Our customers often need to join an NW32 pump line to NW40 pipework, and an adapter fitting costs them length and a second joint. We want an adaptive centering ring, complete with its seal, that joins the two KF small flanges directly under one ordinary clamp.

1. Volume is 3,000 a year, in a few lots. Works cost should stay under 8 euros, seal included.
2. Both flanges are 55 mm outside with flat faces. The recess is 34.2 mm across in the NW32 flange (DIN 28403) and 41.2 mm in the NW40 flange (ISO 2861), each 2.5 mm deep. Recess edges may be sharp.
3. The closed joint must leave 3.9 mm between the flange faces. Nothing may then stand out beyond 55 mm.
4. The clamp is tightened by hand and gives 1 to 3 kN. Tightening harder must not crush the seal.
5. Pipe axes must agree within 0.4 mm. The 32 mm bore of the smaller pipe may lose at most 0.2 mm on diameter.
6. One person fits it, often on upright pipes. It must handle as one unit, and centre both flanges before they touch the seal. Fitting it the wrong way round must show before pumping starts.
7. Service is from 1e-7 mbar to 1.3 bar absolute, with a helium leak rate below 1e-8 mbar l/s.
8. It works and is baked at 0 to 130 °C, in air, nitrogen, argon and pump oil vapour. There is no plasma.
9. It is reused and wiped with isopropanol at each opening. The seal must be replaceable by hand.
10. We have milling, welding, sheet-metal work, CNC turning, and a passivating and cleaning line. Outside suppliers offer castings, plastic and rubber mouldings, plating, bar, tube and standard seals.

**Design reasoning**

## What the joint asks of the ring

The ring has three jobs: centre two different recesses, seal two flat faces, and set the gap between them.

- **Closing load.** The clamp gives up to 3,000 N. Atmosphere on a sealing circle of about 48 mm adds 0.101 N/mm² × π/4 × 48² = 183 N. The worst load is about 3.2 kN.
- **Vacuum.** Air pushes the seal inward with 0.101 × 3.9 = 0.4 N per mm of circumference.
- **Overpressure.** At 1.3 bar absolute the seal is pushed outward with 0.03 × 3.9 = 0.12 N/mm.
- **Handling.** The ring must locate both flanges before the clamp goes on, and keep its seal when it is turned over.

## Where the seal sits and what stops the flanges

Outside the larger recess, only (55 − 41.2)/2 = 6.9 mm of flange face is left all round. The seal and the stop must share it.

| Layout | For | Against |
|---|---|---|
| One O-ring around a metal web | One stock seal touches both faces; the web sets the gap | The seal has no support outside |
| Two O-rings in face grooves | Each seal is held on both sides | Two seals and two grooves; grooves 1.5 deep leave 0.9 of the 3.9 mm between them |
| Rubber moulded onto metal | Nothing to assemble | Each 3,000 euros of mould adds 1 euro a ring in the first year; the seal cannot be replaced |

The single O-ring wins on cost and service. The metal web is 3.9 thick, so the flange faces land on it and further clamp force bypasses the rubber.

The web is 44.2 across, with corners rounded to R0.2. This leaves a flat stop from the 41.2 recess out to 43.8, which is 1.3 wide. The O-ring's seat undercuts its outer part, so I count only the metal inside the 43 seat root: π/4 × (43² − 41.2²) = 119 mm². The stress is 3,183/119 = 27 N/mm², far below the yield of stainless steel at about 200 N/mm².

## Two lips that cannot be swapped

A lip on each side of the web enters one recess. They measure 41 and 34, with a tolerance of +0/−0.06, so the play on diameter is 0.20 to 0.26.

Each lip is 2.05 high, which brings the whole ring to 8. That leaves 0.45 to the recess floor, so the lips never take the clamp load. The rubber stands only 0.55 beyond the web, so each lip is 1.5 into its recess before the flange touches rubber. Chamfers of 0.2 lead the lips in.

If the ring is reversed, the 41 lip rests on the face of the NW32 flange. The flanges then stand 3.9 + 2.05 = 5.95 apart, and the clamp cannot close.

The root radius of each lip is 0.1 at most, equal to the radial gap when the flange is centred. A sharp-edged recess can then still lie flat on the web. If the flange starts off centre, the radius pushes it inward as the clamp closes.

## A straight bore

The bore is 32 all the way through. Opening it out on the NW40 side would lighten the 4.5 thick large lip, but the smaller pipe would still limit the flow. It would also need another cut. On the other side, the bore and the 34 lip leave a wall of 1.0, or 0.6 at the chamfered end.

## Choosing the cord and keeping it on

The 3.9 gap settles the cord size:

- A 4 mm cord would be squeezed by only 0.1 mm.
- The inch size 40.64 × 5.33 would seal, but its squeezed section would reach about 55 across, with nothing to spare.
- A 42 × 5 O-ring fits at nominal size. Stretched onto a 43 root, it keeps 43/42 − 1 = 2.4% stretch and thins to about 4.94. The squeeze is (4.94 − 3.9)/4.94 = 21%.

With 0.13 of tolerance on the cord and 0.05 on the web, the squeeze runs from about 18 to 24%.

The seat is a concave groove of R2.5, matching the cord, so it supports the rubber over an arc when vacuum pulls it inward. It is 0.6 deep. The O-ring stretches 44.2/42 − 1 = 5.2% to pass the rim, then snaps in and grips by its own tension. It rolls off again by hand.

Beside the seat, each rim keeps a land of only about 0.13 before its rounded corner. The web diameter and seat root are therefore both held within 0.03, so that the lands don't become knife edges that cut the rubber.

## Materials and making

FKM suits the 130 °C bake and the oil vapour. Nitrile would be cheaper, but its lasting limit is about 100 °C.

Aluminium would carry the load and cut faster. It is also much softer, and a reused ring with a 1.0 thick lip gets knocked and scratched. I choose 304 steel. Free-cutting 303 would turn more easily, but its sulphur is unwelcome in vacuum.

| Piece | Material | Process | What the process asks |
|---|---|---|---|
| Carrier ring | Stainless steel 304 | CNC turned from tube, deburred, passivated, washed | All surfaces round one axis; small root radii cut with a ground grooving insert |
| O-ring | FKM, 75 Shore A | Bought, 42 × 5 | A standard size; flash line kept off the sealing bands |

At 3,000 a year in a few lots, turning needs no mould or die. Tube of 45 × 7.5 leaves 0.4 a side outside and 1.0 a side in the bore. Compared with solid bar, it saves 30²/45² = 44% of the metal.

The bore, lips, stop faces and seat are cut in one chucking, so they run true to each other. The ring is parted off at the small lip, whose end touches nothing in the joint. Both edges of that end are broken before parting. The bore and seat are turned to Ra 0.8.

## Putting it together

1. Stand the clean carrier on its small lip.
2. Push the dry O-ring down over the large lip, which at 41 passes freely through its 42 bore, and over the rim until it snaps into the seat.
3. Check that the O-ring is not twisted, then bag the ring.

## Check against the brief

| Need | Verdict |
|---|---|
| 1. Under 8 euros at 3,000 a year | Not costed: turning time and quotes for tube and O-ring must be added up before release. Tube stock, one chucking and a stock O-ring serve it |
| 2. Both recesses | Met: 0.20 to 0.26 play, 0.45 nominal clearance to the floors |
| 3. Gap of 3.9 | Met: web 3.9, within 0.05 |
| 3. Within 55 when closed | Missed at the worst: the cord's 19.2 mm², less 1.3 in the seat and with a rounded outer edge, reaches about 5.0 beyond the rim, or 54.2 across. The thickest cord reaches about 54.8, and heat swells it further: some 5% in volume at 130 °C, to about 55.3. It needs a closer cord tolerance or a smaller web and seat, then a test when hot |
| 4. Closes at 1 kN | To be tested: about 4 N/mm × π × 48 = 600 N is expected |
| 4. Seal safe at 3 kN | Met: the flanges stop on metal, at 27 N/mm² |
| 5. Axes within 0.4 | Not shown: 0.13 + 0.13 + 0.025 between the lips = 0.29, with recesses at nominal size. That leaves 0.11 for the recesses' own tolerances, which must be taken from the two standards and added |
| 5. Bore loss up to 0.2 | Met on size: JS11 allows a bore of 31.92 at the least. Off centre it is missed at the worst: with the ring 0.13 off the pipe's axis, 31.83 stays clear, provided that the recess is nominal and the bore runs true to the small lip. Only 0.03 is left for both, and ISO 2768-H lets the bore sit 0.05 off. The bore needs a closer position tolerance and a larger size; to be tested on the first lot |
| 6. One unit | Met: 2.4% stretch in a seat 0.6 deep |
| 6. Centred before the seal is touched | Met: 1.5 of lip is engaged |
| 6. Reversal shows | Met: the gap is 5.95 instead of 3.9 |
| 7. Vacuum and leak rate | To be tested |
| 7. 1.3 bar absolute | To be tested: friction of about 2 × 4 × 0.2 = 1.6 N/mm should hold against 0.12 |
| 8. 0 to 130 °C and media | Met: the seal's lasting range is −10 to 150 °C, and both materials bear the media |
| 9. Reuse and cleaning | Met: the O-ring comes off by hand, and both materials bear isopropanol |

I accept three weak spots:

- Nothing supports the rubber from outside, so above 1.5 bar absolute the joint needs an outer ring.
- The small lip is thin, and its parted end is not faced afterwards.
- A plain micrometer cannot reach the root of the concave seat. It is measured on an optical comparator.

design.py (build123d, millimetres) builds the pieces and their assembly, and ends with product, the parts list, where each made piece names the folder of its shop programs. Its other words: joins: how the copies of a body hold; order: each copy with the way it comes from, and how far; part_of: the larger machine; yearly: how many are made in a year; spec: the ratings, loads, sizes and flows of such a product; tolerances: datums, sizes and fits that matter, by piece.

FILE: design.py
"""KF adaptive centering ring, NW32 to NW40: a turned stainless carrier with an FKM O-ring."""
from math import sqrt

from build123d import *

# Carrier ring
BORE = 32               # nominal bore of the smaller flange, straight through
HEIGHT = 8
LARGE_LIP_D = 41        # enters the 41.2 x 2.5 recess of a KF40 flange, ISO 2861
SMALL_LIP_D = 34        # enters the 34.2 x 2.5 recess of a KF32 flange, DIN 28403
LIP_TOL = 0.06          # the lips may be this much under size
WEB_T = 3.9             # metal stop between the two flange faces, ISO 2861
WEB_D = 44.2
RIM_R = 0.2             # on both corners of the web, over which the O-ring is stretched
SEAT_D = 43             # root of the concave seat, which keeps the O-ring stretched
SEAT_TOL = 0.03         # plus or minus on WEB_D and SEAT_D, so that the lands never become knife edges
EDGE_BREAK = 0.2
ROOT_R = 0.1            # at most, at the foot of each lip: it ends within the mouth of the flange's recess
LIP_H = (HEIGHT - WEB_T) / 2
LIP_MID_Z = (WEB_T + LIP_H) / 2
STOP_FACE_R = (LARGE_LIP_D + WEB_D) / 4

# Metric O-ring of a KF40 joint
O_RING_ID = 42          # before it is stretched on
CORD = 5
CORD_CENTRE_R = (SEAT_D + CORD) / 2
OUTSIDE_D = SEAT_D + 2 * CORD
SEAT_EDGE_Z = sqrt((CORD / 2) ** 2 - (CORD_CENTRE_R - WEB_D / 2) ** 2)
LAND_Z = (SEAT_EDGE_Z + WEB_T / 2 - RIM_R) / 2
COLDEST_C, HOTTEST_C = -10, 150     # lasting range of the seal in vacuum service


def make_carrier_ring():
    """Origin in the middle of the web, large lip up."""
    with BuildPart() as carrier:
        Cylinder(WEB_D / 2, WEB_T)
        fillet(carrier.edges().filter_by(GeomType.CIRCLE), RIM_R)
        # A pilot lip on each side of the web
        for side, lip_d in ((Plane.XY, LARGE_LIP_D), (Plane.YX, SMALL_LIP_D)):
            with BuildSketch(side.offset(WEB_T / 2)):
                Circle(lip_d / 2)
            extrude(amount=LIP_H)
            circles = carrier.edges().filter_by(GeomType.CIRCLE).group_by(Axis((0, 0, 0), side.z_dir))
            fillet(circles[-2].sort_by(SortBy.RADIUS)[0], ROOT_R)
        Hole(BORE / 2)
        # Lead-in on both lips and both mouths of the bore
        ends = carrier.faces().sort_by(Axis.Z)
        chamfer(ends[0].edges() + ends[-1].edges(), EDGE_BREAK)
        # Seat with the cord's radius, leaving a narrow land beside each stop face
        Torus(CORD_CENTRE_R, CORD / 2, mode=Mode.SUBTRACT)
    return carrier.part


def make_o_ring():
    """As it sits in the seat, with no flanges on it."""
    with BuildPart() as o_ring:
        # The stretch thins the cord by 1%; it is drawn at its free section
        Torus(CORD_CENTRE_R, CORD / 2)
    return o_ring.part


if __name__ == "__main__":
    middle = Location((0, 0, HEIGHT / 2))
    assembly = Compound(children=[
        middle * make_carrier_ring(),  # Carrier ring-1
        middle * make_o_ring(),  # O-ring-1
    ])

product = {
    "name": "KF adaptive centering ring NW32/NW40",
    "yearly": 3000,
    "part_of": "KF vacuum flange joint",
    "pieces": {
        "Carrier ring": {"folder": "carrier_ring", "material": "stainless steel 304", "finish": "stainless"},
        "O-ring": {"bought": f"O-ring {O_RING_ID} x {CORD}, FKM 75 Shore A", "material": "rubber FKM",
                   "finish": "black rubber", "grams": 5.4},
    },
    # The rubber stretches over the rim and keeps its tension in the seat; the steel doesn't bend
    "joins": [["O-ring-1", "Carrier ring-1", "snap"]],
    "order": [{"put": ["Carrier ring-1"]},
              {"put": ["O-ring-1"], "from": [0, 0, 1], "travel": HEIGHT}],
    "tolerances": {"Carrier ring": {
        "general": "ISO 2768-fH",
        "datums": [[STOP_FACE_R, 0, WEB_T / 2], [LARGE_LIP_D / 2, 0, LIP_MID_Z]],
        "features": [
            {"at": [LARGE_LIP_D / 2, 0, LIP_MID_Z], "size": [-LIP_TOL, 0]},
            {"at": [SMALL_LIP_D / 2, 0, -LIP_MID_Z], "size": [-LIP_TOL, 0], "position": 0.05},
            {"at": [BORE / 2, 0, 0], "size": "JS11", "ra": 0.8},
            {"at": [STOP_FACE_R, 0, -WEB_T / 2], "place": 0.05},
            {"at": [WEB_D / 2, 0, LAND_Z], "size": [-SEAT_TOL, SEAT_TOL]},
            # The curved seat, sized at its root on an optical comparator
            {"at": [SEAT_D / 2, 0, 0], "size": [-SEAT_TOL, SEAT_TOL], "position": 0.05, "ra": 0.8},
        ]}},
    "spec": {
        "size": [OUTSIDE_D, OUTSIDE_D, HEIGHT],
        "grams": 36,
        # Each side is half of the ring named, and both have the KF32 bore
        "mates": [["Carrier ring-1", "KF40 ring", [0, 0, LIP_H + WEB_T], [0, 0, 1]],
                  ["Carrier ring-1", "KF32 ring", [0, 0, LIP_H], [0, 0, -1]]],
        "vacuum": ["Carrier ring-1", "O-ring-1"],
        "wetted": ["Carrier ring-1", "O-ring-1"],
        "meets": ["air", "N2", "Ar"],
        "mbar": 1e-8,
        "bar": 1.5,  # absolute; more needs an outer ring
        "bake_c": HOTTEST_C,
        "range_c": [COLDEST_C, HOTTEST_C],
        "celsius": [COLDEST_C, HOTTEST_C],
    },
}
